**Background**

A brand that sells spares for small model cars online needs a micro RC servo to replace a car's steering servo. Owners receive it by post and fit it at home. They send it back if it doesn't fit, arrives out of centre or fails early.

**Goals**

- At 6 V: hold 0.3 kg on a 10 mm horn (0.03 N m), stall at 0.09 N m and turn at 700°/s unloaded.
- Turn ±45° for pulses of 1,000 to 2,000 µs, and ±90° for 500 to 2,500 µs.
- Free play at the output no more than 2.5°.
- Pressing on a horn, or turning it by hand to the end of travel, must not upset the adjustment.
- A 10 N tug on the lead must not reach its electrical joints.
- Stripped gears can be reached with a small screwdriver, without cutting or unsoldering.

**Constraints**

- 200,000 a year; a cheap product.
- Mounting: two M2 or 1.7 mm screws, 26.7 mm apart. The output axis lies on their line, 4.8 mm from its midpoint.
- The body drops into a chassis opening of 23.5 x 12.5 mm, 14 mm deep below the mounting face. Length over the mounting ears is at most 33 mm. The output's top is at most 13 mm above the mounting face.
- Horn: 28-tooth spline, 3.9 mm across, with a 1.7 mm thread-forming centre screw.
- Lead: leaves at the output end, where the chassis opening has a slot for it, at least 60 mm free, with a three-way JR-type plug for 0.64 mm square pins at 2.54 mm.
- Supply: 4.8 to 6 V from the receiver, which gives 1 A at most.
- Mass at most 7 g.
- Dry use from -10 to 50 °C.

**Design reasoning**

**What the steering asks of 23.5 x 12.5 mm**

The worst load is a stall at 0.09 N m, which is 9 N on a 10 mm horn. The lasting load is a third of that. The horn also pushes sideways above the case, and fitting it pushes straight down. Width is the scarcest size: I keep the gearbox within it too, although it sits above the opening, and that limits the wheels and so the teeth.

**Folding a 217:1 train into the case**

1. **Upright motor, at the end away from the output.** A motor lying along the case would fit, at 8.5 mm plus its pinion, but it needs a right-angle mesh whose depth must be held. Upright, every axis is parallel and every mesh is a spur. The can is 8 mm across with flats 6 mm apart. The flats save 2 mm of length and stop the motor turning in its pocket.

2. **Ratio from the motor.** The motor gives 0.64 mN m stalled and 26,000 rpm at 6 V. The meshes are 8:47, 13:46, 9:30 and 8:25, which make 217:1.
   - Torque: 0.64 mN m x 217 x 0.65 efficiency = 0.09 N m.
   - Speed: 26,000 / 217 rpm = 720°/s.

3. **Four meshes, not three.** Three equal meshes need 6:1 each, so a 48-tooth output wheel. Inside 12.5 mm, less walls and clearance, its tip is about 10.9 mm and its module 0.22. An eight-tooth pinion of that module is about 1.4 mm across its roots, which leaves 0.2 mm of plastic round a 1 mm pin. With four, the last mesh has module 0.35 and its pinion keeps 0.6 mm. The output wheel's teeth then carry 0.09 N m / 4.55 mm = 20 N, and their roots bear 20 / (2.95 x 0.35 x 0.48) = 40 MPa. Acetal yields at about 48 MPa at 50 °C, but notches, fatigue and the motor's heat eat into that margin, so their strength isn't shown.

4. **Two axes for the gears.** In a row, the centres alone add up to 5.1 + 3 x 6.0 = 23.1 mm. So gears 1 and 3 turn on a fixed 1 mm steel pin, and gear 2 turns on the output's axis, below the output gear. The wheels overlap with 0.3 mm between them. The largest are 9.6 mm across, which sets the case at 11.2 mm wide at the upper seam.

5. **Gear materials.** Gears 1 and 2 and the output gear are acetal, which runs well on steel and nylon. Gears 1 and 2 mesh acetal on acetal, which wears faster, but the load there is light. Gear 3 is glass-filled nylon, because its eight small teeth carry the full output load. The motor pinion is nylon.

**Holding the output straight**

6. **Two bearings far apart.** A 4.04 mm journal runs in a 4.1 mm bore in the top case. The lower end is a 1.2 mm steel shaft in the middle case's deck, about 7.8 mm below. At stall the journal carries 22 N x 5.2/7.8 from the teeth and 9 N x 9.9/7.8 from the horn. That is 26 N on 4.04 x 0.85 mm, or 7.6 MPa. Ball bearings would add cost; the wear of the plain ones is still to be tested.

7. **The pin is held at both ends.** It is pressed 2.1 mm into the middle case, and 0.55 mm of it bears in the tower. Its share of the tooth load there, 22 N x 6.4/8.6 = 16 N on 1.0 x 0.55 mm, is 29 MPa at stall. That is high for warm nylon, so its creep must be worked out, and the seat lengthened if it gives.

**Keeping the centre where the factory set it**

8. **A potentiometer under the output.** A magnet and an angle chip don't wear, but they add parts to a cheap product. The potentiometer snaps under the deck, and its legs help to carry the board. The steel shaft keys it to the output gear by a flat at each end, at one angle only. The rotor grips the flat by 0.04 mm, so this link adds no play.

9. **A push on the horn bypasses the sensor.** It goes from the output gear through gear 2 into a boss on the deck. The shaft's shoulder stays 0.7 mm clear of the potentiometer, so only the friction of the rotor's grip can reach it, as the gear moves through its 0.25 mm of end play.

10. **Stops at ±100°.** They lie 10° beyond the last command and 10° inside the 220° track. A 40° lug in the output gear meets the ends of a 120° wall in the tower. At stall the contact bears 0.09 N m / 2.65 mm = 34 N on 0.8 x 1.75 mm, or 24 MPa.

**A case that opens and still aligns**

11. **Three pieces, parted across the output axis.** Two halves split lengthwise would cut both output bearings in two. Here each bearing is a whole bore in one piece, and lips locate the pieces.

12. **Nylon (PA6).** The walls beside the wheels are only 0.57 to 0.6 mm. Nylon flows into them more easily than ABS, and it makes a fair bearing.

13. **Four 1.2 x 15 mm screws from below.** Glue would prevent repair. The screws clamp all three pieces and reach 3.6 mm into the top case. Their heads lie 0.3 mm inside corner reliefs, so the underside stays clear.

14. **Board and lead.** The board lies flat under the motor, on two motor tabs and three potentiometer legs. It carries the controller, a 3.3 V regulator and a 1.8 A H-bridge, against an estimated 0.75 A in a reversal. Three 0.8 mm wires leave through a notch at the lower seam, where two beads 0.55 mm apart pinch them.

**Making 200,000 a year**

- Case pieces, gears and pinion: injection moulded. This volume pays for the tools, and one shot joins each wheel to its pinion. The case has 0.5° of draft.
- Top case, gears and pinion: pin gates. On the compound gears and the pinion they sit in 0.3 mm dimples, so that the stubs clear their neighbours.
- Middle case and cap: edge gates beside the lead's notch.
- Sensor shaft: cut from drawn wire, pointed on a cold header, both flats ground in one holding.
- Label: die-cut PET film. Board: FR4, assembled and reflowed.
- Bought: motor, potentiometer, gear pin (ISO 8734, 1 x 10), screws, lead and plug.

**Assembly, from the deck outwards**

1. Solder the lead to the board. Press the pinion on the motor and the sensor shaft into the output gear.
2. From below, clip in the potentiometer, set to mid-track, and push in the motor.
3. From above, press in the pin and drop on gears 1, 2 and 3. A recess centres gear 2 on its boss.
4. Put in the output gear, lug toward the lead, with a post backing the potentiometer's rotor. Grease the teeth and fit the top case.
5. Solder the board on. Read both stops, then write centre and end points into the controller.
6. Lay in the lead, fit the cap, drive the screws, sweep the travel and stick on the label.

**Check against the brief**

| Target | Verdict |
|---|---|
| 0.03 N m lasting, 0.09 N m stalled | Calculated with no margin at stall, nor for the lasting load once the drive is cut; to be tested, and a shortfall needs a stronger winding |
| 700°/s | Not shown: the calculated 720 leaves out gear drag, and 0.64 x (1 - 700/720) = 0.018 mN m of it at the motor uses up the margin; to be measured, and the winding made faster if need be |
| ±45° and ±90° | Stops at ±100° leave room; pulse response to be tested |
| Free play 2.5° | Missed: estimated 1.9° at nominal fits, but journal and bore at their limits add 0.1 mm of play, or 0.1 x 5.2/7.8 / 4.55 = 0.015 rad = 0.8°, and make it 2.7°, before the gears' own bores add theirs: narrower limits for all of these must be worked out, and may mean sorting parts; to be tested |
| Horn fitting and end of travel | Load paths and stops provided; to be tested |
| 10 N tug on the lead | To be tested |
| Gears reached by screwdriver | Met: four screws, no unsoldering |
| Mounting, output position and spline | Met with 1.7 mm screws: 26.7 and 4.8 mm, 28 teeth on 3.9 mm; for M2 screws the holes are 2.2 mm, since 2.0 mm would give them no play, and this leaves 0.55 mm of ear beyond them; to be tested, and the ears lengthened if they break |
| Opening 23.5 x 12.5 x 14 mm | Met: 21.2 x 11.4 x 12.3 |
| Ears 33 mm, top 13 mm | Met: 30.0 and 11.3 |
| Lead 60 mm, plug | Met: about 66 mm; three-way JR type |
| 1 A supply | Estimated peak 0.75 A; to be tested |
| 7 g | Estimated 6 g; to be weighed |
| -10 to 50 °C | To be tested |
| No early failure | Open: wear of gears, brushes and potentiometer needs an endurance test, its hours to be agreed with the buyer |
| Cheap product | Not costed |

Weak spots that stay open:

- There is no clutch, and at first only the motor's winding limits the current. A knock on a rigid horn, or a long hot stall, can strip the output wheel, whose root notches see more than the 40 MPa above. The wheel needs a wider face, for which the height limit leaves 1.7 mm, or a sprung horn, which the buyer must be asked about. The heat of that stall is a hazard too: 6 V x 0.4 A = 2.4 W in so small a case can burn fingers. So the controller cuts the drive to a third after a time to be found by test. That leaves 0.09 / 3 = 0.03 N m, just the lasting load, so the test must also show that it holds. The wider face or sprung horn and the narrower limits are still missing from the model that follows; they and the time of this cut-back hold up its release.
- The running fits are close to what moulding can hold. At ordinary scatter many sets would miss a limit, so the core pins must be tuned on the first shots.
- With all play and tolerances against them, the meshes can fall below a contact ratio of 1 and may run roughly, so the limits on their centres must be narrowed too.
- After a repair the board covers the potentiometer's rotor. Its hooks then take the push, up to 10 N, when the output gear goes back in. Their hold must be calculated, or the board given a hole for a post.

design.py (build123d, millimetres) builds the pieces and their assembly, and ends with product, the parts list, where each made piece names the folder of its shop programs. Its other words: bodies: what moves as one, the first standing still; joins: how the copies of a body hold; joints: a tree, each at 0 in the pose drawn; stops: copies that meet at the end of a range; couples: gears, screws, belts and cables; cables: drawn only; order: each copy with the way it comes from, and how far; show: about six seconds of the product at work; yearly: how many are made in a year; spec: the ratings, loads, sizes and flows of such a product; drives: what moves each axis; tools: tool points with their payload; tolerances: datums, sizes and fits that matter, by piece. Part 1 of 2:

FILE: design.py
"""Micro RC servo, 21 x 11.2 x 23.6 mm: three-piece case, four plastic spur stages, potentiometer feedback."""
from collections import namedtuple
from math import acos, cos, degrees, pi, radians, sin, tan

from build123d import *


# ---- Case. X runs across it, Y along it; the output and the lead are at +Y, the motor at -Y.
CASE_W, CASE_L, CORNER_R = 11.2, 21.0, 0.6  # at the upper seam
CAP_H, MIDDLE_H, TOP_H, TOWER_H = 3.3, 9.0, 5.2, 2.8
EDGE_R, SMALL_R, SEAM_BREAK = 0.3, 0.15, 0.08
DRAFT = 0.5
WALL, ROOF, LOWER_WALL = 0.9, 0.8, 1.0  # top case and floor; over the tower; middle case and cap
ROOM_R, FLOOR_R, LEAD_IN = 0.4, 0.25, 0.3  # inside corners, and mouths of press seats
REGISTER_PLAY, SEAT_PLAY = 0.05, 0.1  # a side on lips and pilots; beyond what must not bottom
LOWER_SEAM = CAP_H
UPPER_SEAM = LOWER_SEAM + MIDDLE_H
DRAFT_SLOPE = tan(radians(DRAFT))
SWELL = MIDDLE_H * DRAFT_SLOPE  # the draft makes the lower seam wider by this, a side

# ---- Axes
OUTPUT_Y, CENTRES = 4.8, 6.0
PIN_Y = OUTPUT_Y - CENTRES
COMMANDED, TRAVEL = 90, 100  # from the centre to the farthest target, and to each stop

# ---- Top case
TAB_W, TAB_SPAN, TAB_T, TAB_R, TAB_ROOT_R = 9.5, 30.0, 1.8, 0.7, 0.4
MOUNT_D, MOUNT_PITCH = 2.2, 26.7  # for M2 or 1.7 mm mounting screws
TOWER_D, LOBE_W = 11.0, 5.6
BEARING_D, RIM_D, PIN_PAD_D, RIM_H = 4.1, 5.5, 2.2, 0.2
GATE_Y, GATE_DISH_D, GATE_DISH_DEPTH, GATE_PIP_D, GATE_PIP_R = 0.5, 1.8, 0.15, 0.9, 0.1
LABEL_W, LABEL_L, LABEL_R, LABEL_T, LABEL_Y = 9.1, 5.2, 0.6, 0.1, -7.4
GEAR_ROOM_D, LOBE_ROOM_W = 10.0, 4.3
PIN_BOSS_D, PIN_BOSS_H, PIN_SEAT_DEPTH = 2.1, 0.3, 0.9
STOP_IN_R, STOP_OUT_R, STOP_H = 2.25, 3.05, 2.0
TOWER_TOP = TOP_H + TOWER_H

# ---- Case screws: pan head, thread-forming, 1.2 x 15
SCREW_D, SCREW_L, SCREW_PITCH, SCREW_THREAD_L = 1.2, 15.0, 0.4, 5.0
SCREW_HEAD_D, SCREW_HEAD_H, CROSS_L, CROSS_W, CROSS_DEPTH = 2.2, 0.6, 1.3, 0.3, 0.4
SCREW_X, SCREW_Y = 4.4, 9.3
SCREW_CLEAR_D, SCREW_PILOT_D, POST_R = 1.4, 0.95, 1.2
SCREWS = [(sx * SCREW_X, sy * SCREW_Y) for sx in (-1, 1) for sy in (-1, 1)]

# ---- Middle case, from the lower seam
DECK_T = 1.0
DECK_UNDER = MIDDLE_H - DECK_T
TOP_LIP_H, TOP_LIP_L, TOP_LIP_Y, TOP_END_LIP_L = 0.5, 3.0, 6.3, 5.6
MOTOR_SEAT_H, RIB_GRIP, RIB_T, RIB_PITCH = 3.0, 0.08, 0.6, 3.6
PIN_SOCKET_D, PIN_SOCKET_H, PIN_GRIP = 2.8, 2.4, 0.03
THRUST_PAD_D, THRUST_PAD_H, WELL_D, WELL_DEPTH = 2.2, 0.2, 9.3, 0.4  # under gear 1
SHAFT_BOSS_D, GEAR_PILOT_H = 2.4, 0.25
POT_SEAT_D, POT_SEAT_H, HOOK_SLOT_W = 5.4, 1.8, 1.0
POT_RIB_H, POT_RIB_PITCH, POT_RIB_OFFSET = 3.4, 1.8, 2.3

# ---- Bottom cap
RELIEF_R, RELIEF_H, CAP_EDGE_R = 1.5, 0.9, 0.35
LIP_T, LIP_H, SIDE_LIP_L, END_LIP_L = 0.5, 0.6, 14.0, 4.0

# ---- Gear train: 20 deg involute, shifted to work at 22 to 25 deg, which thickens the roots; 217:1 in all
# Contact ratios on centres are 1.34, 1.48, 1.32 and 1.23, and 1.14, 1.22, 1.15 and 1.12 with all bearing play taken up.
# Stalled, the roots bear 39 MPa in the acetal output wheel and 44 MPa at most in the glass-filled gear 3. Backlash at the output is 1.9 deg.
Mesh = namedtuple("Mesh", "module pinion wheel centres pinion_shift pinion_tip_d wheel_tip_d pinion_fillet wheel_fillet")
MESH_1 = Mesh(0.18, 8, 47, 5.1, 0.8, 2.0, 8.96, 0.35, 0.45)  # motor to gear 1
MESH_2 = Mesh(0.2, 13, 46, CENTRES, 0.7, 3.26, 9.6, 0.35, 0.5)  # gear 1 to gear 2
MESH_3 = Mesh(0.3, 9, 30, CENTRES, 0.7, 3.63, 9.6, 0.4, 0.5)  # gear 2 to gear 3
MESH_4 = Mesh(0.35, 8, 25, CENTRES, 0.4, 3.77, 9.6, 0.45, 0.4)  # gear 3 to the output
PRESSURE_ANGLE, TIP_CLEARANCE = 20, 0.2  # degrees; modules, as is the height of every root fillet
BACKLASH = 0.02  # on centres; the bearings' play adds to it
MOTOR_Y = PIN_Y - MESH_1.centres
FACE_1, FACE_2, FACE_3, FACE_4, PINION_L = 0.8, 0.8, 1.4, 3.0, 2.0  # face widths
WHEEL_GAP, END_PLAY = 0.3, 0.25  # between wheels that overlap, and above each stack
RUNNING_PLAY, JOURNAL_PLAY, PIN_SEAT_PLAY = 0.04, 0.06, 0.02  # on the diameter
DIMPLE_X, DIMPLE_D, DIMPLE_DEPTH = 2.4, 1.5, 0.3  # under each compound wheel, so that its gate's stub clears what lies below
PINION_DIMPLE_X, PINION_DIMPLE_D = 0.6, 1.1  # on top of the motor's pinion, so that its gate's stub clears gear 3
GEAR_1_Z = UPPER_SEAM - WELL_DEPTH + THRUST_PAD_H
GEAR_2_Z = GEAR_1_Z + FACE_1 + WHEEL_GAP
GEAR_3_Z = GEAR_2_Z + FACE_2 + WHEEL_GAP
OUTPUT_Z = GEAR_3_Z + FACE_3 + WHEEL_GAP
TOWER_CEILING_Z = UPPER_SEAM + TOWER_TOP - ROOF
GEAR_1_H, GEAR_2_H, GEAR_3_H = GEAR_3_Z - GEAR_1_Z, OUTPUT_Z - GEAR_2_Z, TOWER_CEILING_Z - PIN_BOSS_H - END_PLAY - GEAR_3_Z
PIN_D, PIN_L = 1.0, 10.0  # ISO 8734
PIN_Z = TOWER_CEILING_Z - PIN_BOSS_H + PIN_SEAT_DEPTH - SEAT_PLAY - PIN_L
PIN_DEPTH = GEAR_1_Z - PIN_Z  # the pin stands on the floor of its seat
SHAFT_D, SHAFT_FLAT, SHAFT_FLAT_L, SHAFT_GRIP = 1.2, 0.2, 3.0, 0.04  # sensor shaft
SHAFT_TIP_D, SHAFT_POINT_L, SHAFT_ENTRY = 0.7, 0.35, 2.3  # its points, and how far it enters the potentiometer

# ---- Output gear
OVERALL_H = 23.6
SPLINE_D, SPLINE_ROOT_D, SPLINE_TEETH, SPLINE_L = 3.9, 3.7, 28, 2.8
JOURNAL_D = BEARING_D - JOURNAL_PLAY
HORN_HOLE_D, HORN_HOLE_DEPTH = 1.3, 3.8  # for a 1.7 mm thread-forming horn screw
THRUST_RING_D, GROOVE_D, OUTPUT_WEB, LUG_ANGLE = 7.6, 6.4, 1.1, 40
THRUST_RING_H = TOWER_CEILING_Z - END_PLAY - OUTPUT_Z

# ---- Motor: flatted 8 x 6 can, its length and winding to order; from its front face
MOTOR_D, MOTOR_AF, MOTOR_L, END_CAP_L, CAN_T = 8.0, 6.0, 8.5, 1.0, 0.3
MOTOR_BOSS_D, MOTOR_BOSS_H, REAR_BOSS_D, REAR_BOSS_H = 3.0, 0.6, 2.6, 1.0
MOTOR_SHAFT_D, MOTOR_SHAFT_FLAT, MOTOR_PLAY, PINION_GRIP = 0.7, 0.1, 0.03, 0.02
ARMATURE_D, ARMATURE_L, SLOT_W, COMMUTATOR_D, MAGNET_W, MAGNET_L, AIR_GAP = 5.0, 4.6, 0.6, 1.6, 4.0, 5.6, 0.2
TERMINAL_X, TERMINAL_W, TERMINAL_T = 2.8, 0.8, 0.2
CAN_L = MOTOR_L - END_CAP_L
MOTOR_Z = LOWER_SEAM + DECK_UNDER
PINION_Z = MOTOR_Z + MOTOR_BOSS_H + SEAT_PLAY

# ---- Potentiometer: 5 k, hollow rotor, from its seating face
POT_W, POT_H, POT_PILOT_D, POT_PILOT_H = 8.0, 2.6, 3.7, 0.6
ROTOR_HUB_D, ROTOR_DISC_D, ROTOR_DISC_T = 2.6, 5.8, 0.9
FUNNEL_H, FUNNEL_ANGLE, ROTOR_LAND, ROTOR_GRIP, MARK_W = 0.9, 20, 0.5, 0.04, 0.2
HOOK_X, HOOK_T, HOOK_W, HOOK_BARB, HOOK_HEAD = 3.1, 0.5, 1.6, 0.3, 0.6
LEG_OFFSET, LEG_PITCH, LEG_W, LEG_TIP_W, LEG_T = 3.2, 2.3, 1.2, 0.5, 0.3
POT_Z = MOTOR_Z - POT_SEAT_H
SHAFT_Z = POT_Z - SHAFT_ENTRY
SHAFT_L = OUTPUT_Z + SHAFT_FLAT_L - SHAFT_Z

# ---- Board
BOARD_W, BOARD_L, BOARD_T, BOARD_NOTCH_R = 8.8, 18.6, 0.8, 1.5
BOARD_MOTOR_HOLE_D, TERMINAL_HOLE_D, LEG_HOLE_D = 2.9, 1.0, 0.8
TAIL_L, ANCHOR_L = 0.5, 0.6  # tabs and legs: beyond the board, and inside their mouldings
PAD_Y, PAD_PITCH = 8.15, 1.2  # the lead's solder pads
BOARD_Z = MOTOR_Z - MOTOR_L - BOARD_T
TERMINALS = [(side * TERMINAL_X, MOTOR_Y) for side in (-1, 1)]
LEGS = [(k * LEG_PITCH, OUTPUT_Y - LEG_OFFSET) for k in (-1, 0, 1)]

# ---- Lead and plug: JR type, three sockets at 2.54 mm for 0.64 mm square pins
WIRE_D = 0.8
WIRE_Z = BOARD_Z + BOARD_T + WIRE_D / 2
NOTCH_W, NOTCH_H, GRIP_GAP, GRIP_R = 2.6, 0.9, 0.55, 0.4  # the lead's way out, and the two beads that grip it there
NOTCH_Y = CASE_L / 2 + SWELL - LOWER_WALL / 2
PLUG_L, PLUG_W, PLUG_T, PLUG_PITCH = 14.1, 7.8, 2.6, 2.54
PLUG_GRIP_L, PLUG_BEVEL = 5.0, 0.7
WINDOW_FROM, WINDOW_TO, WINDOW_STEP = 5.7, 10.6, 0.25
LATCH_TO, LATCH_W, LATCH_SET = 8.4, 1.4, 0.4
CELL_W, CELL_H, CELL_L, PIN_WAY = 1.7, 1.6, 13.4, 0.9
CONTACT_W, CONTACT_T, BAND_L, LEAF_W = 1.5, 0.2, 0.9, 0.9
HEADER_PIN, LEAF_GRIP, LEAF_LEAD_L = 0.64, 0.06, 0.4  # the square pin, how far it lifts the leaf, and the leaf's upturned end
CRIMP_X, CRIMP_L, SLEEVE_X, SLEEVE_L = 4.4, 2.2, 1.8, 1.6  # wire crimp and insulation crimp
PLUG_AT, PLUG_YAW, PLUG_RISE, PLUG_LEAN = (-18.7, -17.4), -43, 3, 19
# The middle wire from the case to the plug: x, y, z, how far the ribbon has rolled up from flat, and the wires' spacing
LEAD_PATH = [(0, 11.5, WIRE_Z, 0, 0.8), (0, 14.8, 3.5, 45, 0.8), (-0.5, 17.6, 4.0, 90, 0.8), (-1.7, 18.7, 4.3, 100, 0.8),
             (-3.3, 19.0, 4.7, 100, 0.8), (-6.0, 18.5, 5.1, 100, 0.8), (-11.4, 16.3, 5.5, 97, 0.8), (-15.9, 14.2, 5.0, 100, 0.8),
             (-19.4, 11.8, 4.3, 100, 0.8), (-22.5, 9.7, 3.5, 100, 0.8), (-25.7, 7.0, 2.6, 110, 0.8), (-27.8, 3.5, 1.9, 110, 0.8),
             (-29.3, -1.1, 1.4, 102, 0.8), (-29.6, -4.0, 1.3, 98, 0.8), (-28.9, -6.9, 1.3, 95, 0.8), (-27.6, -9.2, 1.4, 92, 0.8),
             (-25.9, -11.1, 1.7, 90, 0.8), (-24.0, -12.8, 2.2, 94, 0.8), (-22.0, -14.4, 3.0, 101, 1.1), (-20.3, -15.9, 3.9, 107, 1.8)]

UP = (Align.CENTER, Align.CENTER, Align.MIN)
DOWN = (Align.CENTER, Align.CENTER, Align.MAX)
ONWARD = (Align.MIN, Align.CENTER, Align.CENTER)


# ======== Shared outlines

def case_outline(z=0.0, inset=0.0):
    """The outside of the case in plan, drawn in by inset."""
    with BuildSketch(Plane.XY.offset(z)) as plan:
        RectangleRounded(CASE_W - 2 * inset, CASE_L - 2 * inset, CORNER_R - inset)
    return plan.sketch


def corners(radius, z=0.0):
    """The four corners of the plan, each rounded about its screw on the inner side."""
    side = 4 * radius + 2
    with BuildSketch(Plane.XY.offset(z)) as plan:
        with GridLocations(2 * (SCREW_X - radius) + side, 2 * (SCREW_Y - radius) + side, 2, 2):
            RectangleRounded(side, side, radius)
    return plan.sketch


def room_outline(inset, post_r, z=0.0):
    """The inside of the case in plan, between its walls and the four screw posts."""
    with BuildSketch(Plane.XY.offset(z)) as plan:
        Rectangle(CASE_W - 2 * inset, CASE_L - 2 * inset)
        with Locations(SCREWS):
            Circle(post_r, mode=Mode.SUBTRACT)
        square_corners = [v for v in plan.vertices() if abs(abs(v.X) - (CASE_W / 2 - inset)) < 1e-6 or abs(abs(v.Y) - (CASE_L / 2 - inset)) < 1e-6]
        fillet(square_corners, ROOM_R)
    return plan.sketch


def keyhole(diameter, lobe_w, z=0.0):
    """The tower in plan: a circle round the output and a lobe round the gear pin."""
    with BuildSketch(Plane.XY.offset(z)) as plan:
        with Locations((0, OUTPUT_Y)):
            Circle(diameter / 2)
        with Locations((0, PIN_Y + CENTRES / 2)):
            SlotCenterToCenter(CENTRES, lobe_w, rotation=90)
        fillet([v for v in plan.vertices() if abs(abs(v.X) - lobe_w / 2) < 1e-6 and v.Y > PIN_Y + 0.1], EDGE_R)
    return plan.sketch


def two_flats(diameter, across, z=0.0, y=0.0):
    """A circle with two flats that face along Y."""
    with BuildSketch(Plane.XY.offset(z)) as plan:
        with Locations((0, y)):
            Circle(diameter / 2)
            Rectangle(2 * diameter, across, mode=Mode.INTERSECT)
    return plan.sketch


def one_flat(diameter, depth, z=0.0):
    """A circle with one flat of that depth, which faces +X."""
    with BuildSketch(Plane.XY.offset(z)) as plan:
        Circle(diameter / 2)
        with Locations((diameter - depth, 0)):
            Rectangle(diameter, diameter, mode=Mode.SUBTRACT)
    return plan.sketch


def involute(angle):
    return tan(angle) - angle


def polar(radius, angle):
    return radius * cos(radians(angle)), radius * sin(radians(angle))


def sector(inner_r, outer_r, start, end, z=0.0, y=0.0):
    with BuildSketch(Plane.XY.offset(z).shift_origin((0, y, z))) as plan:
        with BuildLine():
            Line(polar(inner_r, start), polar(outer_r, start))
            CenterArc((0, 0), outer_r, start, end - start)
            Line(polar(outer_r, end), polar(inner_r, end))
            CenterArc((0, 0), inner_r, start, end - start)
        make_face()
    return plan.sketch


def gear_outline(module, teeth, shift, tip_d, root_d, root_fillet, backlash, first_tooth):
    """Involute spur teeth with fully rounded roots; one tooth points along first_tooth."""
    alpha, pitch = radians(PRESSURE_ANGLE), 360 / teeth
    pitch_r = module * teeth / 2
    base_r, tip_r, foot_r = pitch_r * cos(alpha), tip_d / 2, root_d / 2 + root_fillet * module
    thickness = module * (pi / 2 + 2 * shift * tan(alpha)) - backlash

    def half_angle(r):
        return degrees(thickness / (2 * pitch_r) + involute(alpha) - involute(acos(min(base_r / r, 1))))

    radii = [foot_r + (tip_r - foot_r) * k / 7 for k in range(8)]
    with BuildSketch() as plan:
        with BuildLine():
            for middle in (first_tooth + k * pitch for k in range(teeth)):
                rising = [polar(r, middle - half_angle(r)) for r in radii]
                falling = [polar(r, middle + half_angle(r)) for r in reversed(radii)]
                Spline(rising)
                ThreePointArc(rising[-1], polar(tip_r, middle), falling[0])
                Spline(falling)
                ThreePointArc(falling[-1], polar(root_d / 2, middle + pitch / 2), polar(foot_r, middle + pitch - half_angle(foot_r)))
        make_face()
    return plan.sketch


def root_d(mesh, mate_tip_d):
    return 2 * (mesh.centres - TIP_CLEARANCE * mesh.module) - mate_tip_d


def pinion_outline(mesh, toward):
    """A mesh's pinion, with a tooth toward its wheel."""
    return gear_outline(mesh.module, mesh.pinion, mesh.pinion_shift, mesh.pinion_tip_d, root_d(mesh, mesh.wheel_tip_d), mesh.pinion_fillet, 0, toward)


def wheel_outline(mesh, toward):
    """A mesh's wheel, with a gap toward its pinion; it takes the shift that the centres leave, and the backlash comes off its teeth."""
    alpha, teeth = radians(PRESSURE_ANGLE), mesh.pinion + mesh.wheel
    working = acos(mesh.module * teeth * cos(alpha) / (2 * mesh.centres))
    shift = teeth * (involute(working) - involute(alpha)) / (2 * tan(alpha)) - mesh.pinion_shift
    return gear_outline(mesh.module, mesh.wheel, shift, mesh.wheel_tip_d, root_d(mesh, mesh.pinion_tip_d), mesh.wheel_fillet, BACKLASH, toward + 180 / mesh.wheel)


def rims(part, z, radius):
    """The round edges of that radius at that height."""
    return [e for e in part.edges().filter_by(GeomType.CIRCLE) if abs(e.arc_center.Z - z) < 1e-4 and abs(e.radius - radius) < 0.025]


def level_face(part, z):
    """The largest level face at that height."""
    return part.faces().filter_by(Plane.XY).filter_by_position(Axis.Z, z - 1e-4, z + 1e-4).sort_by(SortBy.AREA)[-1]


def drafted(plan, height, angle=DRAFT, end_r=0):
    """A level sketch extruded up (down, for a negative height); it narrows as it goes, and end_r rounds its far end."""
    way, z = Vector(0, 0, 1 if height > 0 else -1), plan.vertices()[0].Z
    with BuildPart() as prism:
        extrude(plan, abs(height), dir=way)
        draft(prism.faces().filter_by(lambda f: abs(f.normal_at().Z) < 0.1), Plane((0, 0, z), z_dir=way), angle)
        if end_r:
            fillet(level_face(prism, z + height).edges(), end_r)
    return prism.part


def funnel(bore_d, flat, z, height):
    """The lead-in of a bore for the sensor shaft's flat, from its mouth at z."""
    return drafted(one_flat(bore_d + 2 * abs(height) * tan(radians(FUNNEL_ANGLE)), flat, z), height, FUNNEL_ANGLE)


# ======== Case

def tower_foot(tower):
    """The tower with a blend round its foot, as far as the deck is flat."""
    with BuildPart() as foot:
        with Locations((0, 0, TOP_H)):
            Box(2 * CASE_W, 2 * CASE_L, EDGE_R, align=DOWN)
        add(tower)
        fillet(level_face(foot, TOP_H).inner_wires()[0].edges(), SMALL_R)
        add(drafted(case_outline(TOP_H - EDGE_R, EDGE_R + SMALL_R), 2 * EDGE_R), mode=Mode.INTERSECT)
    return foot.part


def make_top_case():
    """Gear cover with tower and mounting tabs; z = 0 at the upper seam."""
    ceiling, tower_ceiling = TOP_H - WALL, TOWER_TOP - ROOF
    with BuildPart() as case:
        # mounting tabs, blended into the end walls
        root_y = CASE_L / 2 - SEAM_BREAK
        with BuildSketch():
            RectangleRounded(TAB_W, TAB_SPAN, TAB_R)
            Rectangle(CASE_W - CORNER_R, 2 * root_y)
            fillet([v for v in vertices() if abs(abs(v.X) - TAB_W / 2) < 1e-6 and abs(v.Y) < CASE_L / 2], TAB_ROOT_R)
        extrude(amount=TAB_T)
        draft(case.faces().filter_by(lambda f: abs(f.normal_at().Z) < 0.1), Plane.XY, DRAFT)
        fillet([e for e in level_face(case, TAB_T).edges() if abs(e.center().Y) > root_y - SEAM_BREAK], SMALL_R)
        with BuildSketch(Plane.YZ):
            with Locations((0, TAB_T)):
                Rectangle(2 * (root_y + TAB_ROOT_R), TAB_ROOT_R, align=(Align.CENTER, Align.MIN))
            with Locations([(side * (root_y + TAB_ROOT_R), TAB_T + TAB_ROOT_R) for side in (-1, 1)]):
                Circle(TAB_ROOT_R, mode=Mode.SUBTRACT)
        extrude(amount=TAB_W / 2 - FLOOR_R, both=True)
        with GridLocations(0, MOUNT_PITCH, 1, 2):
            Cone(MOUNT_D / 2, MOUNT_D / 2 + TAB_T * DRAFT_SLOPE, TAB_T, align=UP, mode=Mode.SUBTRACT)

        # gear box
        add(drafted(case_outline(), TOP_H, end_r=EDGE_R))

        # tower, blended into the deck, with the rim round the output, the pad over the gear pin and the gate's dish
        tower = drafted(keyhole(TOWER_D, LOBE_W, TOWER_TOP), -TOWER_H - 2 * EDGE_R, -DRAFT)
        add(tower)
        add(tower_foot(tower))
        fillet(level_face(case, TOWER_TOP).edges(), SMALL_R)
        with Locations((0, OUTPUT_Y, TOWER_TOP)):
            Cylinder(RIM_D / 2, RIM_H, align=UP)
        with Locations((0, PIN_Y, TOWER_TOP)):
            Cylinder(PIN_PAD_D / 2, RIM_H, align=UP)
        fillet(rims(case, TOWER_TOP + RIM_H, RIM_D / 2), SMALL_R)
        with Locations((0, GATE_Y, TOWER_TOP - GATE_DISH_DEPTH)):
            Cylinder(GATE_DISH_D / 2, GATE_DISH_DEPTH + RIM_H, align=UP, mode=Mode.SUBTRACT)
            Cylinder(GATE_PIP_D / 2, GATE_DISH_DEPTH + RIM_H, align=UP)
        fillet(rims(case, TOWER_TOP + RIM_H, GATE_PIP_D / 2), GATE_PIP_R)

        # room for the gears, which thins the walls to 0.6 beside the wheels
        add(drafted(room_outline(WALL, POST_R), ceiling, end_r=FLOOR_R), mode=Mode.SUBTRACT)
        add(drafted(keyhole(GEAR_ROOM_D, LOBE_ROOM_W), tower_ceiling, end_r=FLOOR_R), mode=Mode.SUBTRACT)
        with BuildSketch(mode=Mode.PRIVATE) as wheel_room:
            with Locations((0, PIN_Y)):
                Circle(GEAR_ROOM_D / 2)
        add(drafted(wheel_room.sketch, ceiling, end_r=SMALL_R), mode=Mode.SUBTRACT)

        # stop: a curved wall that hangs in the output gear's groove; the lug meets its ends
        lug_end = TRAVEL + LUG_ANGLE / 2
        add(drafted(sector(STOP_IN_R, STOP_OUT_R, 90 + lug_end, 450 - lug_end, tower_ceiling, OUTPUT_Y), -STOP_H))

        # output bearing and the gear pin's upper seat
        seat_r, seat_mouth = (PIN_D + PIN_SEAT_PLAY) / 2, tower_ceiling - PIN_BOSS_H
        with Locations((0, OUTPUT_Y, tower_ceiling)):
            Cylinder(BEARING_D / 2, ROOF + RIM_H, align=UP, mode=Mode.SUBTRACT)
        with Locations((0, PIN_Y, seat_mouth)):
            Cylinder(PIN_BOSS_D / 2, PIN_BOSS_H, align=UP)
            Cylinder(seat_r, PIN_SEAT_DEPTH, align=UP, mode=Mode.SUBTRACT)
        chamfer(rims(case, tower_ceiling, BEARING_D / 2) + rims(case, seat_mouth, seat_r), SMALL_R)

        # pilot holes for the case screws
        with Locations(SCREWS):
            Cone(SCREW_PILOT_D / 2, SCREW_PILOT_D / 2 - ceiling * DRAFT_SLOPE, ceiling, align=UP, mode=Mode.SUBTRACT)
            Cone(SCREW_CLEAR_D / 2, SCREW_PILOT_D / 2 - REGISTER_PLAY, LEAD_IN, align=UP, mode=Mode.SUBTRACT)
    return case.part


def lips(play, z=0.0):
    """The cap's three locating lips in plan; the short one keys it end for end."""
    x, y = CASE_W / 2 + SWELL - LOWER_WALL, CASE_L / 2 + SWELL - LOWER_WALL
    with BuildSketch(Plane.XY.offset(z)) as plan:
        with GridLocations(2 * x + LIP_T, 0, 2, 1):
            Rectangle(LIP_T + 2 * play, SIDE_LIP_L + 2 * play)
        with Locations((0, -y - LIP_T / 2)):
            Rectangle(END_LIP_L + 2 * play, LIP_T + 2 * play)
    return plan.sketch


def lead_notch(z):
    """The lead's way through the end wall; a bead on the middle case and one on the cap grip its insulation."""
    with BuildPart() as notch:
        with BuildSketch(Plane.YZ):
            with Locations((NOTCH_Y, z)):
                Rectangle(2 * LOWER_WALL, NOTCH_H)
                with GridLocations(0, GRIP_GAP + 2 * GRIP_R, 1, 2):
                    Circle(GRIP_R, mode=Mode.SUBTRACT)
        extrude(amount=NOTCH_W / 2, both=True)
    return notch.part


def make_middle_case():
    """Carries the motor, the gear pin and the potentiometer under its deck; z = 0 at the lower seam."""
    with BuildPart() as case:
        add(drafted(case_outline(inset=-SWELL), MIDDLE_H))
        chamfer(level_face(case, MIDDLE_H).edges(), SEAM_BREAK)

        # six lips that register the top case
        with BuildSketch(Plane.XY.offset(MIDDLE_H)):
            with GridLocations(CASE_W - 2 * (WALL + REGISTER_PLAY) - LIP_T, 2 * TOP_LIP_Y, 2, 2):
                Rectangle(LIP_T, TOP_LIP_L)
            with GridLocations(0, CASE_L - 2 * (WALL + REGISTER_PLAY) - LIP_T, 1, 2):
                Rectangle(TOP_END_LIP_L, LIP_T)
        extrude(amount=TOP_LIP_H, taper=DRAFT)
        chamfer(case.edges().group_by(Axis.Z)[-1], SMALL_R)

        # room under the deck
        add(drafted(room_outline(LOWER_WALL - SWELL, POST_R), DECK_UNDER, end_r=FLOOR_R), mode=Mode.SUBTRACT)

        # motor seat: four ribs and a cross wall that carries the gear pin's socket
        span, back, front = CASE_W - WALL, (WALL - CASE_L) / 2, MOTOR_Y + MOTOR_AF / 2 + RIB_T
        with BuildSketch(Plane.XY.offset(DECK_UNDER), mode=Mode.PRIVATE) as seat:
            with Locations((0, MOTOR_Y)):
                Rectangle(span, RIB_T)
            with Locations((0, front)):
                Rectangle(span, RIB_T + SEAT_PLAY, align=(Align.CENTER, Align.MAX))
                with GridLocations(RIB_PITCH, 0, 2, 1):
                    Rectangle(RIB_T, front - back, align=(Align.CENTER, Align.MAX))
        with BuildSketch(Plane.XY.offset(DECK_UNDER), mode=Mode.PRIVATE) as socket:
            with Locations((0, PIN_Y - WALL)):
                SlotCenterToCenter(2 * WALL, PIN_SOCKET_D, rotation=90)
        add(drafted(seat.sketch, -MOTOR_SEAT_H))
        add(drafted(socket.sketch, -PIN_SOCKET_H))
        seat_mouth, boss_r = DECK_UNDER - MOTOR_SEAT_H, (MOTOR_BOSS_D + PIN_SEAT_PLAY) / 2
        extrude(two_flats(MOTOR_D - RIB_GRIP, MOTOR_AF - RIB_GRIP, seat_mouth, MOTOR_Y), MOTOR_SEAT_H, mode=Mode.SUBTRACT)
        add(drafted(two_flats(MOTOR_D + SMALL_R, MOTOR_AF + SMALL_R, seat_mouth, MOTOR_Y), 2 * LEAD_IN, 15), mode=Mode.SUBTRACT)
        with Locations((0, MOTOR_Y, DECK_UNDER)):
            Cylinder(boss_r, DECK_T, align=UP, mode=Mode.SUBTRACT)
        chamfer(rims(case, DECK_UNDER, boss_r), SMALL_R)

        # well for gear 1 and its grease, and the gear pin's press seat in a thrust pad
        pad_top, seat_r = GEAR_1_Z - LOWER_SEAM, (PIN_D - PIN_GRIP) / 2
        with Locations((0, PIN_Y, MIDDLE_H)):
            Cylinder(WELL_D / 2, WELL_DEPTH, align=DOWN, mode=Mode.SUBTRACT)
        with Locations((0, PIN_Y, pad_top)):
            Cylinder(THRUST_PAD_D / 2, THRUST_PAD_H, align=DOWN)
            Cylinder(seat_r, PIN_DEPTH, align=DOWN, mode=Mode.SUBTRACT)

        # bearing of the sensor shaft, whose top carries and pilots gear 2
        boss_top, bore_r = GEAR_2_Z + GEAR_PILOT_H - LOWER_SEAM, (SHAFT_D + RUNNING_PLAY) / 2
        with Locations((0, OUTPUT_Y, boss_top)):
            Cylinder(SHAFT_BOSS_D / 2, boss_top - MIDDLE_H, align=DOWN)
            Cylinder(bore_r, boss_top - DECK_UNDER, align=DOWN, mode=Mode.SUBTRACT)
        chamfer(rims(case, pad_top, seat_r) + rims(case, boss_top, bore_r), SMALL_R)
        fillet(rims(case, MIDDLE_H, SHAFT_BOSS_D / 2), SEAT_PLAY)

        # four ribs that grip the potentiometer's flat sides, so that it can't turn
        grip_x, rib_end = (POT_W - RIB_GRIP) / 2, DECK_UNDER - POT_RIB_H
        with BuildSketch(*[Plane.XZ.offset(POT_RIB_OFFSET - OUTPUT_Y + side * POT_RIB_PITCH / 2) for side in (-1, 1)]):
            Polygon((grip_x, DECK_UNDER), (grip_x, rib_end + 2 * LEAD_IN), (grip_x + FLOOR_R, rib_end), (span / 2, rib_end), (span / 2, DECK_UNDER), align=None)
            mirror(about=Plane.YZ)
        extrude(amount=RIB_T / 2, both=True)

        # the potentiometer's seat, and slots for its hooks
        pilot_r = POT_PILOT_D / 2 + REGISTER_PLAY
        with Locations((0, OUTPUT_Y, DECK_UNDER)):
            Cylinder(POT_SEAT_D / 2, POT_SEAT_H, align=DOWN)
            Cylinder(pilot_r, POT_SEAT_H, align=DOWN, mode=Mode.SUBTRACT)
            with GridLocations(2 * (HOOK_X - REGISTER_PLAY) + HOOK_SLOT_W, 0, 2, 1):
                Box(HOOK_SLOT_W, HOOK_W + 2 * SEAT_PLAY, DECK_T, align=UP, mode=Mode.SUBTRACT)
        chamfer(rims(case, DECK_UNDER - POT_SEAT_H, pilot_r), LEAD_IN)
        fillet(rims(case, DECK_UNDER, POT_SEAT_D / 2) + rims(case, DECK_UNDER, pilot_r), FLOOR_R)

        # screw holes, rebates for the cap's lips, and the upper part of the lead's notch
        with Locations(SCREWS):
            Cone(SCREW_CLEAR_D / 2 + SWELL, SCREW_CLEAR_D / 2, MIDDLE_H, align=UP, mode=Mode.SUBTRACT)
        extrude(lips(REGISTER_PLAY), LIP_H + SEAT_PLAY, mode=Mode.SUBTRACT)
        add(lead_notch(WIRE_Z - LOWER_SEAM), mode=Mode.SUBTRACT)
    return case.part


def make_bottom_cap():
    """Covers the board; the screw heads lie in its four corner reliefs. z = 0 on its underside."""
    with BuildPart() as cap:
        add(drafted(case_outline(CAP_H, -SWELL), -CAP_H))
        chamfer(level_face(cap, CAP_H).edges(), SEAM_BREAK)
        extrude(corners(RELIEF_R), RELIEF_H, taper=3, mode=Mode.SUBTRACT)
        on_wall = lambda p: abs(p.X) > CASE_W / 2 or abs(p.Y) > CASE_L / 2
        fillet([e for e in cap.edges() if abs(e.center().Z - RELIEF_H / 2) < 0.01 and on_wall(e.center())], CORNER_R)
        fillet(level_face(cap, 0).edges(), CAP_EDGE_R)

        # room for the board, above ledges that cover the reliefs
        ledge = RELIEF_H + WALL
        add(drafted(room_outline(LOWER_WALL - SWELL, POST_R, CAP_H), ledge - CAP_H), mode=Mode.SUBTRACT)
        add(drafted(room_outline(LOWER_WALL, RELIEF_R + WALL, ledge), WALL - ledge, end_r=FLOOR_R), mode=Mode.SUBTRACT)

        # lips, screw holes and the lower part of the lead's notch
        extrude(lips(0, CAP_H), LIP_H, taper=DRAFT)
        chamfer(cap.edges().group_by(Axis.Z)[-1], SMALL_R)
        with Locations(SCREWS):
            Cone(SCREW_CLEAR_D / 2, SCREW_CLEAR_D / 2 + CAP_H * DRAFT_SLOPE, CAP_H, align=UP, mode=Mode.SUBTRACT)
        add(lead_notch(WIRE_Z), mode=Mode.SUBTRACT)
    return cap.part


def make_label():
    """Self-adhesive film, left blank."""
    with BuildPart() as label:
        with BuildSketch():
            RectangleRounded(LABEL_W, LABEL_L, LABEL_R)
        extrude(amount=LABEL_T)
    return label.part


# ======== Gear train

def make_motor_pinion():
    """Pressed on the flat of the motor's shaft; it reaches up under gear 3, so it can't creep out of mesh."""
    bore_d = MOTOR_SHAFT_D - PINION_GRIP
    with BuildPart() as pinion:
        extrude(pinion_outline(MESH_1, 90), PINION_L)
        extrude(one_flat(bore_d, MOTOR_SHAFT_FLAT), PINION_L, mode=Mode.SUBTRACT)
        Cone(bore_d / 2 + SEAM_BREAK, bore_d / 2 - MOTOR_SHAFT_FLAT, LEAD_IN, align=UP, mode=Mode.SUBTRACT)
        with Locations((PINION_DIMPLE_X, 0, PINION_L)):
            Cone(PINION_DIMPLE_D / 2 - DIMPLE_DEPTH, PINION_DIMPLE_D / 2, DIMPLE_DEPTH, align=DOWN, mode=Mode.SUBTRACT)
    return pinion.part


def compound_gear(wheel, face, pinion, height, axle_d):
    """A wheel with a pinion on top, running free on a steel axle."""
    bore_r = (axle_d + RUNNING_PLAY) / 2
    with BuildPart() as gear:
        extrude(wheel, face)
        extrude(pinion, height)
        Cylinder(bore_r, height, align=UP, mode=Mode.SUBTRACT)
        chamfer(rims(gear, 0, bore_r), SMALL_R)
        with Locations((DIMPLE_X, 0)):
            Cone(DIMPLE_D / 2, DIMPLE_D / 2 - DIMPLE_DEPTH, DIMPLE_DEPTH, align=UP, mode=Mode.SUBTRACT)
    return gear.part


def make_gear_1():
    return compound_gear(wheel_outline(MESH_1, -90), FACE_1, pinion_outline(MESH_2, 90), GEAR_1_H, PIN_D)


def make_gear_2():
    """A recess holds it over the deck's boss until the sensor shaft comes through from above."""
    with BuildPart() as gear:
        add(compound_gear(wheel_outline(MESH_2, -90), FACE_2, pinion_outline(MESH_3, -90), GEAR_2_H, SHAFT_D))
        Cone(SHAFT_BOSS_D / 2 + FLOOR_R, SHAFT_BOSS_D / 2 + SEAT_PLAY, GEAR_PILOT_H, align=UP, mode=Mode.SUBTRACT)
        chamfer(rims(gear, GEAR_2_H, (SHAFT_D + RUNNING_PLAY) / 2), SEAT_PLAY)
    return gear.part


def make_gear_3():
    return compound_gear(wheel_outline(MESH_3, 90), FACE_3, pinion_outline(MESH_4, 90), GEAR_3_H, PIN_D)


def spline_outline(z):
    """28 rounded teeth on 3.9 mm, for micro servo horns."""
    pitch = 360 / SPLINE_TEETH
    with BuildSketch(Plane.XY.offset(z)) as plan:
        with BuildLine():
            for middle in (k * pitch for k in range(SPLINE_TEETH)):
                foot = polar(SPLINE_ROOT_D / 2, middle + 0.4 * pitch)
                ThreePointArc(polar(SPLINE_ROOT_D / 2, middle - 0.4 * pitch), polar(SPLINE_D / 2, middle), foot)
                Line(foot, polar(SPLINE_ROOT_D / 2, middle + 0.6 * pitch))
        make_face()
    return plan.sketch


def make_output_gear():
    """Last wheel, stop lug, journal and spline in one; z = 0 under the wheel."""
    height, pocket_d = OVERALL_H - OUTPUT_Z, SHAFT_D - SHAFT_GRIP
    with BuildPart() as gear:
        extrude(wheel_outline(MESH_4, -90), FACE_4)
        Cylinder(THRUST_RING_D / 2, THRUST_RING_H, align=UP)
        Cylinder(JOURNAL_D / 2, height - SPLINE_L, align=UP)
        extrude(spline_outline(height - SPLINE_L), SPLINE_L, dir=(0, 0, 1))
        with Locations((0, 0, height)):
            Cone(HORN_HOLE_D / 2 - HORN_HOLE_DEPTH * DRAFT_SLOPE, HORN_HOLE_D / 2, HORN_HOLE_DEPTH, align=DOWN, mode=Mode.SUBTRACT)

        # groove that cores the wheel and takes the case's stop; what is left across it is the lug
        groove = sector(JOURNAL_D / 2, GROOVE_D / 2, 90 + LUG_ANGLE / 2, 450 - LUG_ANGLE / 2, THRUST_RING_H)
        add(drafted(groove, OUTPUT_WEB - THRUST_RING_H, end_r=FLOOR_R), mode=Mode.SUBTRACT)

        # pocket for the sensor shaft, which is pressed down to its floor
        extrude(one_flat(pocket_d, SHAFT_FLAT), SHAFT_FLAT_L, mode=Mode.SUBTRACT)
        add(funnel(pocket_d, SHAFT_FLAT, 0, LEAD_IN), mode=Mode.SUBTRACT)
    return gear.part


def shaft_profile():
    """Radius and height along the sensor shaft."""
    r, tip = SHAFT_D / 2, SHAFT_TIP_D / 2
    return [(0, 0), (tip, 0), (r, SHAFT_POINT_L), (r, SHAFT_L - SHAFT_POINT_L), (tip, SHAFT_L), (0, SHAFT_L)]


def make_sensor_shaft():
    """Keys the output gear to the potentiometer, at one angle only; both ends are alike, with a point and a single flat."""
    with BuildPart() as shaft:
        with BuildSketch(Plane.XZ):
            Polygon(*shaft_profile(), align=None)
        revolve(axis=Axis.Z)
        with Locations([(SHAFT_D - SHAFT_FLAT, 0, z) for z in (0, SHAFT_L - SHAFT_FLAT_L)]):
            Box(SHAFT_D, SHAFT_D, SHAFT_FLAT_L, align=UP, mode=Mode.SUBTRACT)
    return shaft.part


def make_gear_pin():
    with BuildPart() as pin:
        Cylinder(PIN_D / 2, PIN_L, align=UP)
        chamfer(pin.edges().filter_by(GeomType.CIRCLE), 0.1)
    return pin.part


# ======== Motor, bought; z = 0 on its front face

def make_motor_stator():
    """Drawn steel can with the front bearing and two arc magnets."""
    with BuildPart() as can:
        extrude(two_flats(MOTOR_D, MOTOR_AF), -CAN_L)
        fillet(level_face(can, 0).edges(), EDGE_R)
        extrude(two_flats(MOTOR_D - 2 * CAN_T, MOTOR_AF - 2 * CAN_T, -CAN_L), CAN_L - CAN_T, mode=Mode.SUBTRACT)
        with BuildSketch(Plane.XY.offset(-CAN_T)):
            Circle(MOTOR_D / 2 - CAN_T / 2)
            Rectangle(MOTOR_D, MAGNET_W, mode=Mode.INTERSECT)
            Circle(ARMATURE_D / 2 + AIR_GAP, mode=Mode.SUBTRACT)
        extrude(amount=-MAGNET_L)
        Cylinder(MOTOR_BOSS_D / 2, MOTOR_BOSS_H, align=UP)
        Cylinder((MOTOR_SHAFT_D + MOTOR_PLAY) / 2, 2 * MOTOR_BOSS_H, mode=Mode.SUBTRACT)
    return can.part


def make_motor_end_cap():
    """Brush holder with the rear bearing."""
    with BuildPart() as cap:
        extrude(two_flats(MOTOR_D, MOTOR_AF, -MOTOR_L), END_CAP_L)
        with Locations((0, 0, -MOTOR_L)):
            Cylinder(REAR_BOSS_D / 2, REAR_BOSS_H, align=DOWN)
            with GridLocations(2 * TERMINAL_X, 0, 2, 1):
                Box(TERMINAL_T, TERMINAL_W, ANCHOR_L, align=UP, mode=Mode.SUBTRACT)
        with Locations((0, 0, -CAN_L)):
            Cylinder((MOTOR_SHAFT_D + MOTOR_PLAY) / 2, END_CAP_L + SEAT_PLAY, align=DOWN, mode=Mode.SUBTRACT)
    return cap.part


def make_motor_terminal():
    """z = 0 at its tip."""
    with BuildPart() as tab:
        Box(TERMINAL_T, TERMINAL_W, TAIL_L + BOARD_T + ANCHOR_L, align=UP)
        chamfer(tab.edges().filter_by(Axis.X).group_by(Axis.Z)[0], SMALL_R)
    return tab.part


def make_motor_rotor():
    """Shaft, three-pole armature and commutator."""
    flat_from = PINION_Z - MOTOR_Z
    with BuildPart() as rotor:
        with BuildSketch(Plane.XY.offset(-CAN_T - (MAGNET_L - ARMATURE_L) / 2)):
            Circle(ARMATURE_D / 2)
            with PolarLocations(ARMATURE_D / 2, 3):
                Rectangle(ARMATURE_D / 3, SLOT_W, mode=Mode.SUBTRACT)
        extrude(amount=-ARMATURE_L)
        with Locations((0, 0, MOTOR_PLAY - CAN_L)):
            Cylinder(COMMUTATOR_D / 2, CAN_L - CAN_T - 2 * MOTOR_PLAY, align=UP)
        with Locations((0, 0, -MOTOR_L)):
            Cylinder(MOTOR_SHAFT_D / 2, MOTOR_L + flat_from, align=UP)
        extrude(one_flat(MOTOR_SHAFT_D, MOTOR_SHAFT_FLAT, flat_from), PINION_L)
    return rotor.part


# ======== Potentiometer, bought; z = 0 on its seating face

def make_potentiometer_body():
    """Holds the carbon track; its two hooks reach up through the deck."""
    catch = POT_SEAT_H + DECK_T + REGISTER_PLAY
    with BuildPart() as body:
        with BuildSketch():
            Circle(POT_W / 2)
            Rectangle(POT_W, POT_W / 2, align=(Align.CENTER, Align.MAX))
            fillet(vertices().group_by(Axis.Y)[0], ROOM_R)
        extrude(amount=-POT_H)
        Cylinder(POT_PILOT_D / 2, POT_PILOT_H, align=UP)
        Cylinder(ROTOR_HUB_D / 2 + SEAT_PLAY, 2 * POT_H, mode=Mode.SUBTRACT)
        with Locations((0, 0, -POT_H / 2)):
            Cylinder(ROTOR_DISC_D / 2 + 2 * SEAT_PLAY, ROTOR_DISC_T + SEAT_PLAY, mode=Mode.SUBTRACT)
        with Locations((0, -LEG_OFFSET, -POT_H)):
            with GridLocations(LEG_PITCH, 0, 3, 1):
                Box(LEG_W, LEG_T, ANCHOR_L, align=UP, mode=Mode.SUBTRACT)
        with BuildSketch(Plane.XZ):
            Polygon((HOOK_X, 0), (HOOK_X + HOOK_T, 0), (HOOK_X + HOOK_T, catch + HOOK_HEAD), (HOOK_X + SMALL_R, catch + HOOK_HEAD),
                    (HOOK_X - HOOK_BARB, catch), (HOOK_X, catch), align=None)
            mirror(about=Plane.YZ)
        extrude(amount=HOOK_W / 2, both=True)
    return body.part


def make_potentiometer_rotor():
    """Carries the wiper. A funnel leads the sensor shaft into a short land, whose flat grips it without play; it slides in with under 10 N."""
    with BuildPart() as rotor:
        Cylinder(ROTOR_HUB_D / 2, POT_H, align=DOWN)
        with Locations((0, 0, -POT_H / 2)):
            Cylinder(ROTOR_DISC_D / 2, ROTOR_DISC_T)
        extrude(one_flat(SHAFT_D, SHAFT_FLAT + ROTOR_GRIP), -POT_H, mode=Mode.SUBTRACT)
        add(funnel(SHAFT_D, SHAFT_FLAT + ROTOR_GRIP, 0, -FUNNEL_H), mode=Mode.SUBTRACT)
        with Locations((0, 0, -POT_H)):
            Cylinder(SHAFT_D / 2 + SEAT_PLAY, POT_H - FUNNEL_H - ROTOR_LAND, align=UP, mode=Mode.SUBTRACT)
            Box(ROTOR_HUB_D, MARK_W, MARK_W, align=ONWARD, mode=Mode.SUBTRACT)  # at mid-track this mark points to the hook at +X
    return rotor.part


def make_potentiometer_leg():
    """z = 0 at its tip."""
    length, neck = POT_Z - POT_H + ANCHOR_L - BOARD_Z + TAIL_L, TAIL_L + BOARD_T + LEAD_IN
    with BuildPart() as leg:
        with BuildSketch(Plane.XZ):
            Polygon((0, 0), (LEG_TIP_W / 2, 0), (LEG_TIP_W / 2, neck), (LEG_W / 2, neck + LEG_W), (LEG_W / 2, length), (0, length), align=None)
            mirror(about=Plane.YZ)
        extrude(amount=LEG_T / 2, both=True)
    return leg.part


# ======== Board, screws and plug

def board_outline():
    """Notched round the screw posts, and open round the motor's rear bearing."""
    with BuildSketch() as plan:
        Rectangle(BOARD_W, BOARD_L)
        with Locations(SCREWS):
            Circle(BOARD_NOTCH_R, mode=Mode.SUBTRACT)
        with Locations((0, MOTOR_Y)):
            Circle(BOARD_MOTOR_HOLE_D / 2, mode=Mode.SUBTRACT)
    return plan.sketch


def make_board():
    with BuildPart() as board:
        extrude(board_outline(), BOARD_T)
        with Locations(TERMINALS):
            Hole(TERMINAL_HOLE_D / 2)
        with Locations(LEGS):
            Hole(LEG_HOLE_D / 2)
    return board.part


def make_case_screw():
    with BuildPart() as screw:
        Cylinder(SCREW_HEAD_D / 2, SCREW_HEAD_H, align=UP)
        fillet(level_face(screw, SCREW_HEAD_H).edges(), FLOOR_R)
        Cylinder(SCREW_D / 2, SCREW_L, align=DOWN)
        chamfer(level_face(screw, -SCREW_L).edges(), SCREW_PITCH / 2)
        with BuildSketch(Plane.XY.offset(SCREW_HEAD_H)):
            Rectangle(CROSS_L, CROSS_W)
            Rectangle(CROSS_W, CROSS_L)
        extrude(amount=-CROSS_DEPTH, mode=Mode.SUBTRACT)
    return screw.part

def make_plug_housing():
    """X runs from the wire end to the mating end; the latch windows face +Z."""
    face, window_l = PLUG_T / 2, WINDOW_TO - WINDOW_FROM
    with BuildPart() as plug:
        Box(PLUG_L, PLUG_W, PLUG_T, align=ONWARD)
        fillet(plug.edges().filter_by(Axis.Z).group_by(Axis.X)[-1], EDGE_R)

        # the two bevels that give it its polarity
        with BuildSketch(Plane.YZ.offset(PLUG_GRIP_L)):
            with Locations((-PLUG_W / 2, -face), (PLUG_W / 2, -face)):
                RegularPolygon(PLUG_BEVEL, 4)
        extrude(amount=PLUG_L, mode=Mode.SUBTRACT)

        # three cells, each with a window and a funnel for its pin
        with Locations((WINDOW_FROM, 0, face)):
            Box(window_l, PLUG_W, 2 * WINDOW_STEP, align=ONWARD, mode=Mode.SUBTRACT)
        with GridLocations(0, PLUG_PITCH, 1, 3):
            Box(CELL_L, CELL_W, CELL_H, align=ONWARD, mode=Mode.SUBTRACT)
            Box(PLUG_L, PIN_WAY, PIN_WAY, align=ONWARD, mode=Mode.SUBTRACT)
            with Locations((WINDOW_FROM, 0, face)):
                Box(window_l, CELL_W, PLUG_T, align=ONWARD, mode=Mode.SUBTRACT)
        with BuildSketch(Plane.YZ.offset(PLUG_L)):
            with GridLocations(PLUG_PITCH, 0, 3, 1):
                Rectangle(PIN_WAY + 2 * LEAD_IN, PIN_WAY + 2 * LEAD_IN)
        extrude(amount=-LEAD_IN - SEAT_PLAY, taper=45, mode=Mode.SUBTRACT)

        # latches, set in behind the contacts
        with BuildSketch(*[Plane.XZ.offset(k * PLUG_PITCH) for k in (-1, 0, 1)]):
            Polygon((WINDOW_FROM, CELL_H / 2), (LATCH_TO, CELL_H / 2 - LATCH_SET), (LATCH_TO, face - WINDOW_STEP), (WINDOW_FROM, face), align=None)
        extrude(amount=LATCH_W / 2, both=True)
    return plug.part


def make_socket_contact():
    """Crimp socket, in the plug's coordinates: a box with a spring leaf, a wire crimp and an insulation crimp."""
    half, inside, box_from = CONTACT_W / 2, CONTACT_W - 2 * CONTACT_T, LATCH_TO + CONTACT_T
    box_l = CELL_L - box_from
    with BuildPart() as contact:
        with Locations((box_from, 0, 0)):
            Box(box_l, CONTACT_W, CONTACT_W, align=ONWARD)
            fillet(contact.edges().filter_by(Axis.X), CONTACT_T)
            Box(box_l, inside, inside, align=ONWARD, mode=Mode.SUBTRACT)
        with Locations((box_from + BAND_L, 0, half)):
            Box(box_l - 2 * BAND_L, CONTACT_W, CONTACT_W, align=ONWARD, mode=Mode.SUBTRACT)
        with BuildSketch(Plane.XZ):
            root, tip, knee_z = box_from + BAND_L, CELL_L - BAND_L - SEAT_PLAY, HEADER_PIN - LEAF_GRIP - inside / 2
            underside = [(root, inside / 2), (tip - LEAF_LEAD_L, knee_z), (tip, knee_z + LEAD_IN)]
            Polygon(*underside, *[(x, z + CONTACT_T) for x, z in reversed(underside)], align=None)
        extrude(amount=LEAF_W / 2, both=True)
        with Locations((SLEEVE_X, 0, CONTACT_T / 2 - half)):
            Box(box_from - SLEEVE_X, LEAF_W, CONTACT_T, align=ONWARD)
        for x, length in ((SLEEVE_X, SLEEVE_L), (CRIMP_X, CRIMP_L)):
            with BuildSketch(Plane.YZ.offset(x)):
                Circle(WIRE_D / 2 + CONTACT_T)
                Circle(WIRE_D / 2, mode=Mode.SUBTRACT)
            extrude(amount=length)
    return contact.part


PLUG_HEIGHT = (PLUG_W / 2 * cos(radians(PLUG_LEAN)) + PLUG_T / 2 * sin(radians(PLUG_LEAN))) * cos(radians(PLUG_RISE))
PLUG_PLACE = Pos(*PLUG_AT, PLUG_HEIGHT) * Rot(0, 0, PLUG_YAW) * Rot(0, -PLUG_RISE, 0) * Rot(90 - PLUG_LEAN, 0, 0)


def wire(k, colour):
    """One wire of the flat lead, from its pad through the notch to its contact; k is 1, 0 or -1 across the ribbon."""
    middle = [Vector(0, CASE_L / 2, WIRE_Z), *(Vector(*row[:3]) for row in LEAD_PATH), PLUG_PLACE.position]
    points = [Vector(k * PAD_PITCH, PAD_Y - WIRE_D / 2, WIRE_Z), Vector(k * WIRE_D, NOTCH_Y, WIRE_Z)]
    for before, here, after, (*_, roll, spacing) in zip(middle, middle[1:], middle[2:], LEAD_PATH):
        level = (after - before).cross(Vector(0, 0, 1)).normalized()
        points.append(here + (level * cos(radians(roll)) + Vector(0, 0, sin(radians(roll)))) * (k * spacing))
    points += [(PLUG_PLACE * Pos(x, k * PLUG_PITCH, 0)).position for x in (SLEEVE_X, CRIMP_X + CRIMP_L / 2)]
    bends = [((b - a).normalized() + (c - b).normalized()).normalized() for a, b, c in zip(points[2:], points[3:], points[4:-1])]
    ways = [Vector(0, 1, 0)] * 3 + bends + [(points[-1] - points[-2]).normalized()] * 2
    return {"d": WIRE_D, "finish": colour, "through": [["case", list(p), list(w)] for p, w in zip(points, ways)]}


if __name__ == "__main__":
    motor, pot = Location((0, MOTOR_Y, MOTOR_Z)), Location((0, OUTPUT_Y, POT_Z))
    terminal, leg, screw, contact = make_motor_terminal(), make_potentiometer_leg(), make_case_screw(), make_socket_contact()
    assembly = Compound(children=[
        Location((0, 0, LOWER_SEAM)) * make_middle_case(),  # Middle case-1
        Location((0, 0, UPPER_SEAM)) * make_top_case(),  # Top case-1
        Location((0, 0, 0)) * make_bottom_cap(),  # Bottom cap-1
        Location((0, LABEL_Y, UPPER_SEAM + TOP_H)) * make_label(),  # Label-1
        Location((0, OUTPUT_Y, OUTPUT_Z)) * make_output_gear(),  # Output gear-1
        Location((0, PIN_Y, GEAR_3_Z)) * make_gear_3(),  # Third gear-1
        Location((0, OUTPUT_Y, GEAR_2_Z)) * make_gear_2(),  # Second gear-1
        Location((0, PIN_Y, GEAR_1_Z)) * make_gear_1(),  # First gear-1
        Location((0, MOTOR_Y, PINION_Z)) * make_motor_pinion(),  # Motor pinion-1
        Location((0, PIN_Y, PIN_Z)) * make_gear_pin(),  # Gear pin-1
        Location((0, OUTPUT_Y, SHAFT_Z)) * make_sensor_shaft(),  # Sensor shaft-1
        motor * make_motor_stator(),  # Motor stator-1
        motor * make_motor_end_cap(),  # Motor end cap-1
        motor * make_motor_rotor(),  # Motor rotor-1
        *[Location((x, y, BOARD_Z - TAIL_L)) * terminal for x, y in TERMINALS],  # Motor terminal
        pot * make_potentiometer_body(),  # Potentiometer body-1
        pot * make_potentiometer_rotor(),  # Potentiometer rotor-1
        *[Location((x, y, BOARD_Z - TAIL_L)) * leg for x, y in LEGS],  # Potentiometer leg
        Location((0, 0, BOARD_Z)) * make_board(),  # Board-1
        *[Location((x, y, RELIEF_H), (180, 0, 0)) * screw for x, y in SCREWS],  # Case screw
        PLUG_PLACE * make_plug_housing(),  # Plug housing-1
        *[PLUG_PLACE * Pos(0, k * PLUG_PITCH, 0) * contact for k in (1, 0, -1)],  # Socket contact
    ])

MOTOR = "brushed DC motor 8 x 6 x 8.5 mm, 6 V 0.4 A stalled, 26000 rpm, 0.64 mNm stall torque"
POT = "rotary potentiometer 5 kOhm, 220 deg track, hollow rotor with D bore, 8 mm, snap-in"
PLUG = "JR-type plug, 3 pole 2.54 mm, 6 V 3 A, crimped on a 30 AWG supply and signal lead"
MOTOR_PARTS = ["Motor stator-1", "Motor end cap-1", "Motor rotor-1", "Motor terminal-1", "Motor terminal-2"]
POT_PARTS = ["Potentiometer body-1", "Potentiometer rotor-1", "Potentiometer leg-1", "Potentiometer leg-2", "Potentiometer leg-3"]
PLUG_PARTS = ["Plug housing-1", "Socket contact-1", "Socket contact-2", "Socket contact-3"]
RATED_TORQUE, STALL_TORQUE = 0.03, 0.09
BORE_BAND, JOURNAL_BAND, PRESS_BAND, SHAFT_BAND = [-0.025, 0.05], [-0.05, 0.025], [-0.06, 0.02], [-0.012, 0.012]
PINION_BAND, HEIGHT_BAND, CENTRES_ZONE = [-0.05, 0.01], 0.05, 0.11
ABOVE, BELOW = [0, 0, 1], [0, 0, -1]

product = {
    "name": "Micro RC servo",
    "yearly": 200000,
    "pieces": {
        # The case is nylon, since ABS doesn't fill the 0.6 walls beside the wheels
        "Top case": {"folder": "top_case", "material": "PA6", "finish": "black plastic"},
        "Middle case": {"folder": "middle_case", "material": "PA6", "finish": "black plastic"},
        "Bottom cap": {"folder": "bottom_cap", "material": "PA6", "finish": "black plastic"},
        "Label": {"folder": "label", "material": "PET", "finish": "black plastic"},  # the film comes with its adhesive on
        "Output gear": {"folder": "output_gear", "material": "acetal (POM)", "finish": "white plastic"},
        "Third gear": {"folder": "gear_3", "material": "PA6-GF30", "finish": "white plastic"},
        "Second gear": {"folder": "gear_2", "material": "acetal (POM)", "finish": "white plastic"},
        "First gear": {"folder": "gear_1", "material": "acetal (POM)", "finish": "white plastic"},
        "Motor pinion": {"folder": "motor_pinion", "material": "PA6", "finish": "white plastic"},
        "Sensor shaft": {"folder": "sensor_shaft", "material": "stainless steel 304", "finish": "stainless steel"},
        "Board": {"folder": "board", "material": "FR4", "finish": "green plastic"},
        "Gear pin": {"bought": "hardened and ground dowel pin 1 x 10, ISO 8734, length +-0.05", "material": "steel", "finish": "steel", "grams": 0.06},
        "Motor stator": {"bought": MOTOR, "material": "steel", "finish": "zinc steel", "grams": 1.1},
        "Motor end cap": {"bought": MOTOR, "material": "PA6", "finish": "black plastic", "grams": 0.1},
        "Motor rotor": {"bought": MOTOR, "material": "steel", "finish": "copper", "grams": 0.6},
        "Motor terminal": {"bought": MOTOR, "material": "brass", "finish": "brass", "grams": 0.003},
        "Potentiometer body": {"bought": POT, "material": "PA6", "finish": "green plastic", "grams": 0.2},
        "Potentiometer rotor": {"bought": POT, "material": "acetal (POM)", "finish": "white plastic", "grams": 0.05},
        "Potentiometer leg": {"bought": POT, "material": "brass", "finish": "tin", "grams": 0.014},
        "Case screw": {"bought": "thread-forming pan head screw 1.2 x 15, cross recess", "material": "steel", "finish": "blackened steel", "grams": 0.14,
                       "threads": [{"male": True, "d": SCREW_D, "pitch": -SCREW_PITCH, "from": [0, 0, SCREW_THREAD_L - SCREW_L], "to": [0, 0, -SCREW_L]}]},
        "Plug housing": {"bought": PLUG, "material": "PA6", "finish": "black plastic", "grams": 0.18},
        "Socket contact": {"bought": PLUG, "material": "phosphor bronze", "finish": "gold", "grams": 0.06},
    },
    "bodies": {
        "case": ["Middle case-1"],
        "output": ["Output gear-1", "Sensor shaft-1", "Potentiometer rotor-1"],
        "third gear": ["Third gear-1"],
        "second gear": ["Second gear-1"],
        "first gear": ["First gear-1"],
        "rotor": ["Motor rotor-1", "Motor pinion-1"],
    },
    "joins": [
        # The presses are light. The pin stands on the floor of its seat, with 0.1 of room above; motor, pinion and sensor shaft carry their torque on flats.
        # The shaft's shoulder stays 0.7 clear of the potentiometer: a push on the horn goes through gear 2 into the deck.
        ["Gear pin-1", "Middle case-1", "press"],
        ["Motor stator-1", "Middle case-1", "press"],
        ["Motor pinion-1", "Motor rotor-1", "press"],
        ["Output gear-1", "Sensor shaft-1", "press"],
        ["Potentiometer rotor-1", "Sensor shaft-1", "press"],
        ["Potentiometer body-1", "Middle case-1", "snap"],
        *[[lead, "Board-1", "solder"] for lead in MOTOR_PARTS[3:] + POT_PARTS[2:]],
        ["Label-1", "Top case-1", "glue"],
    ],
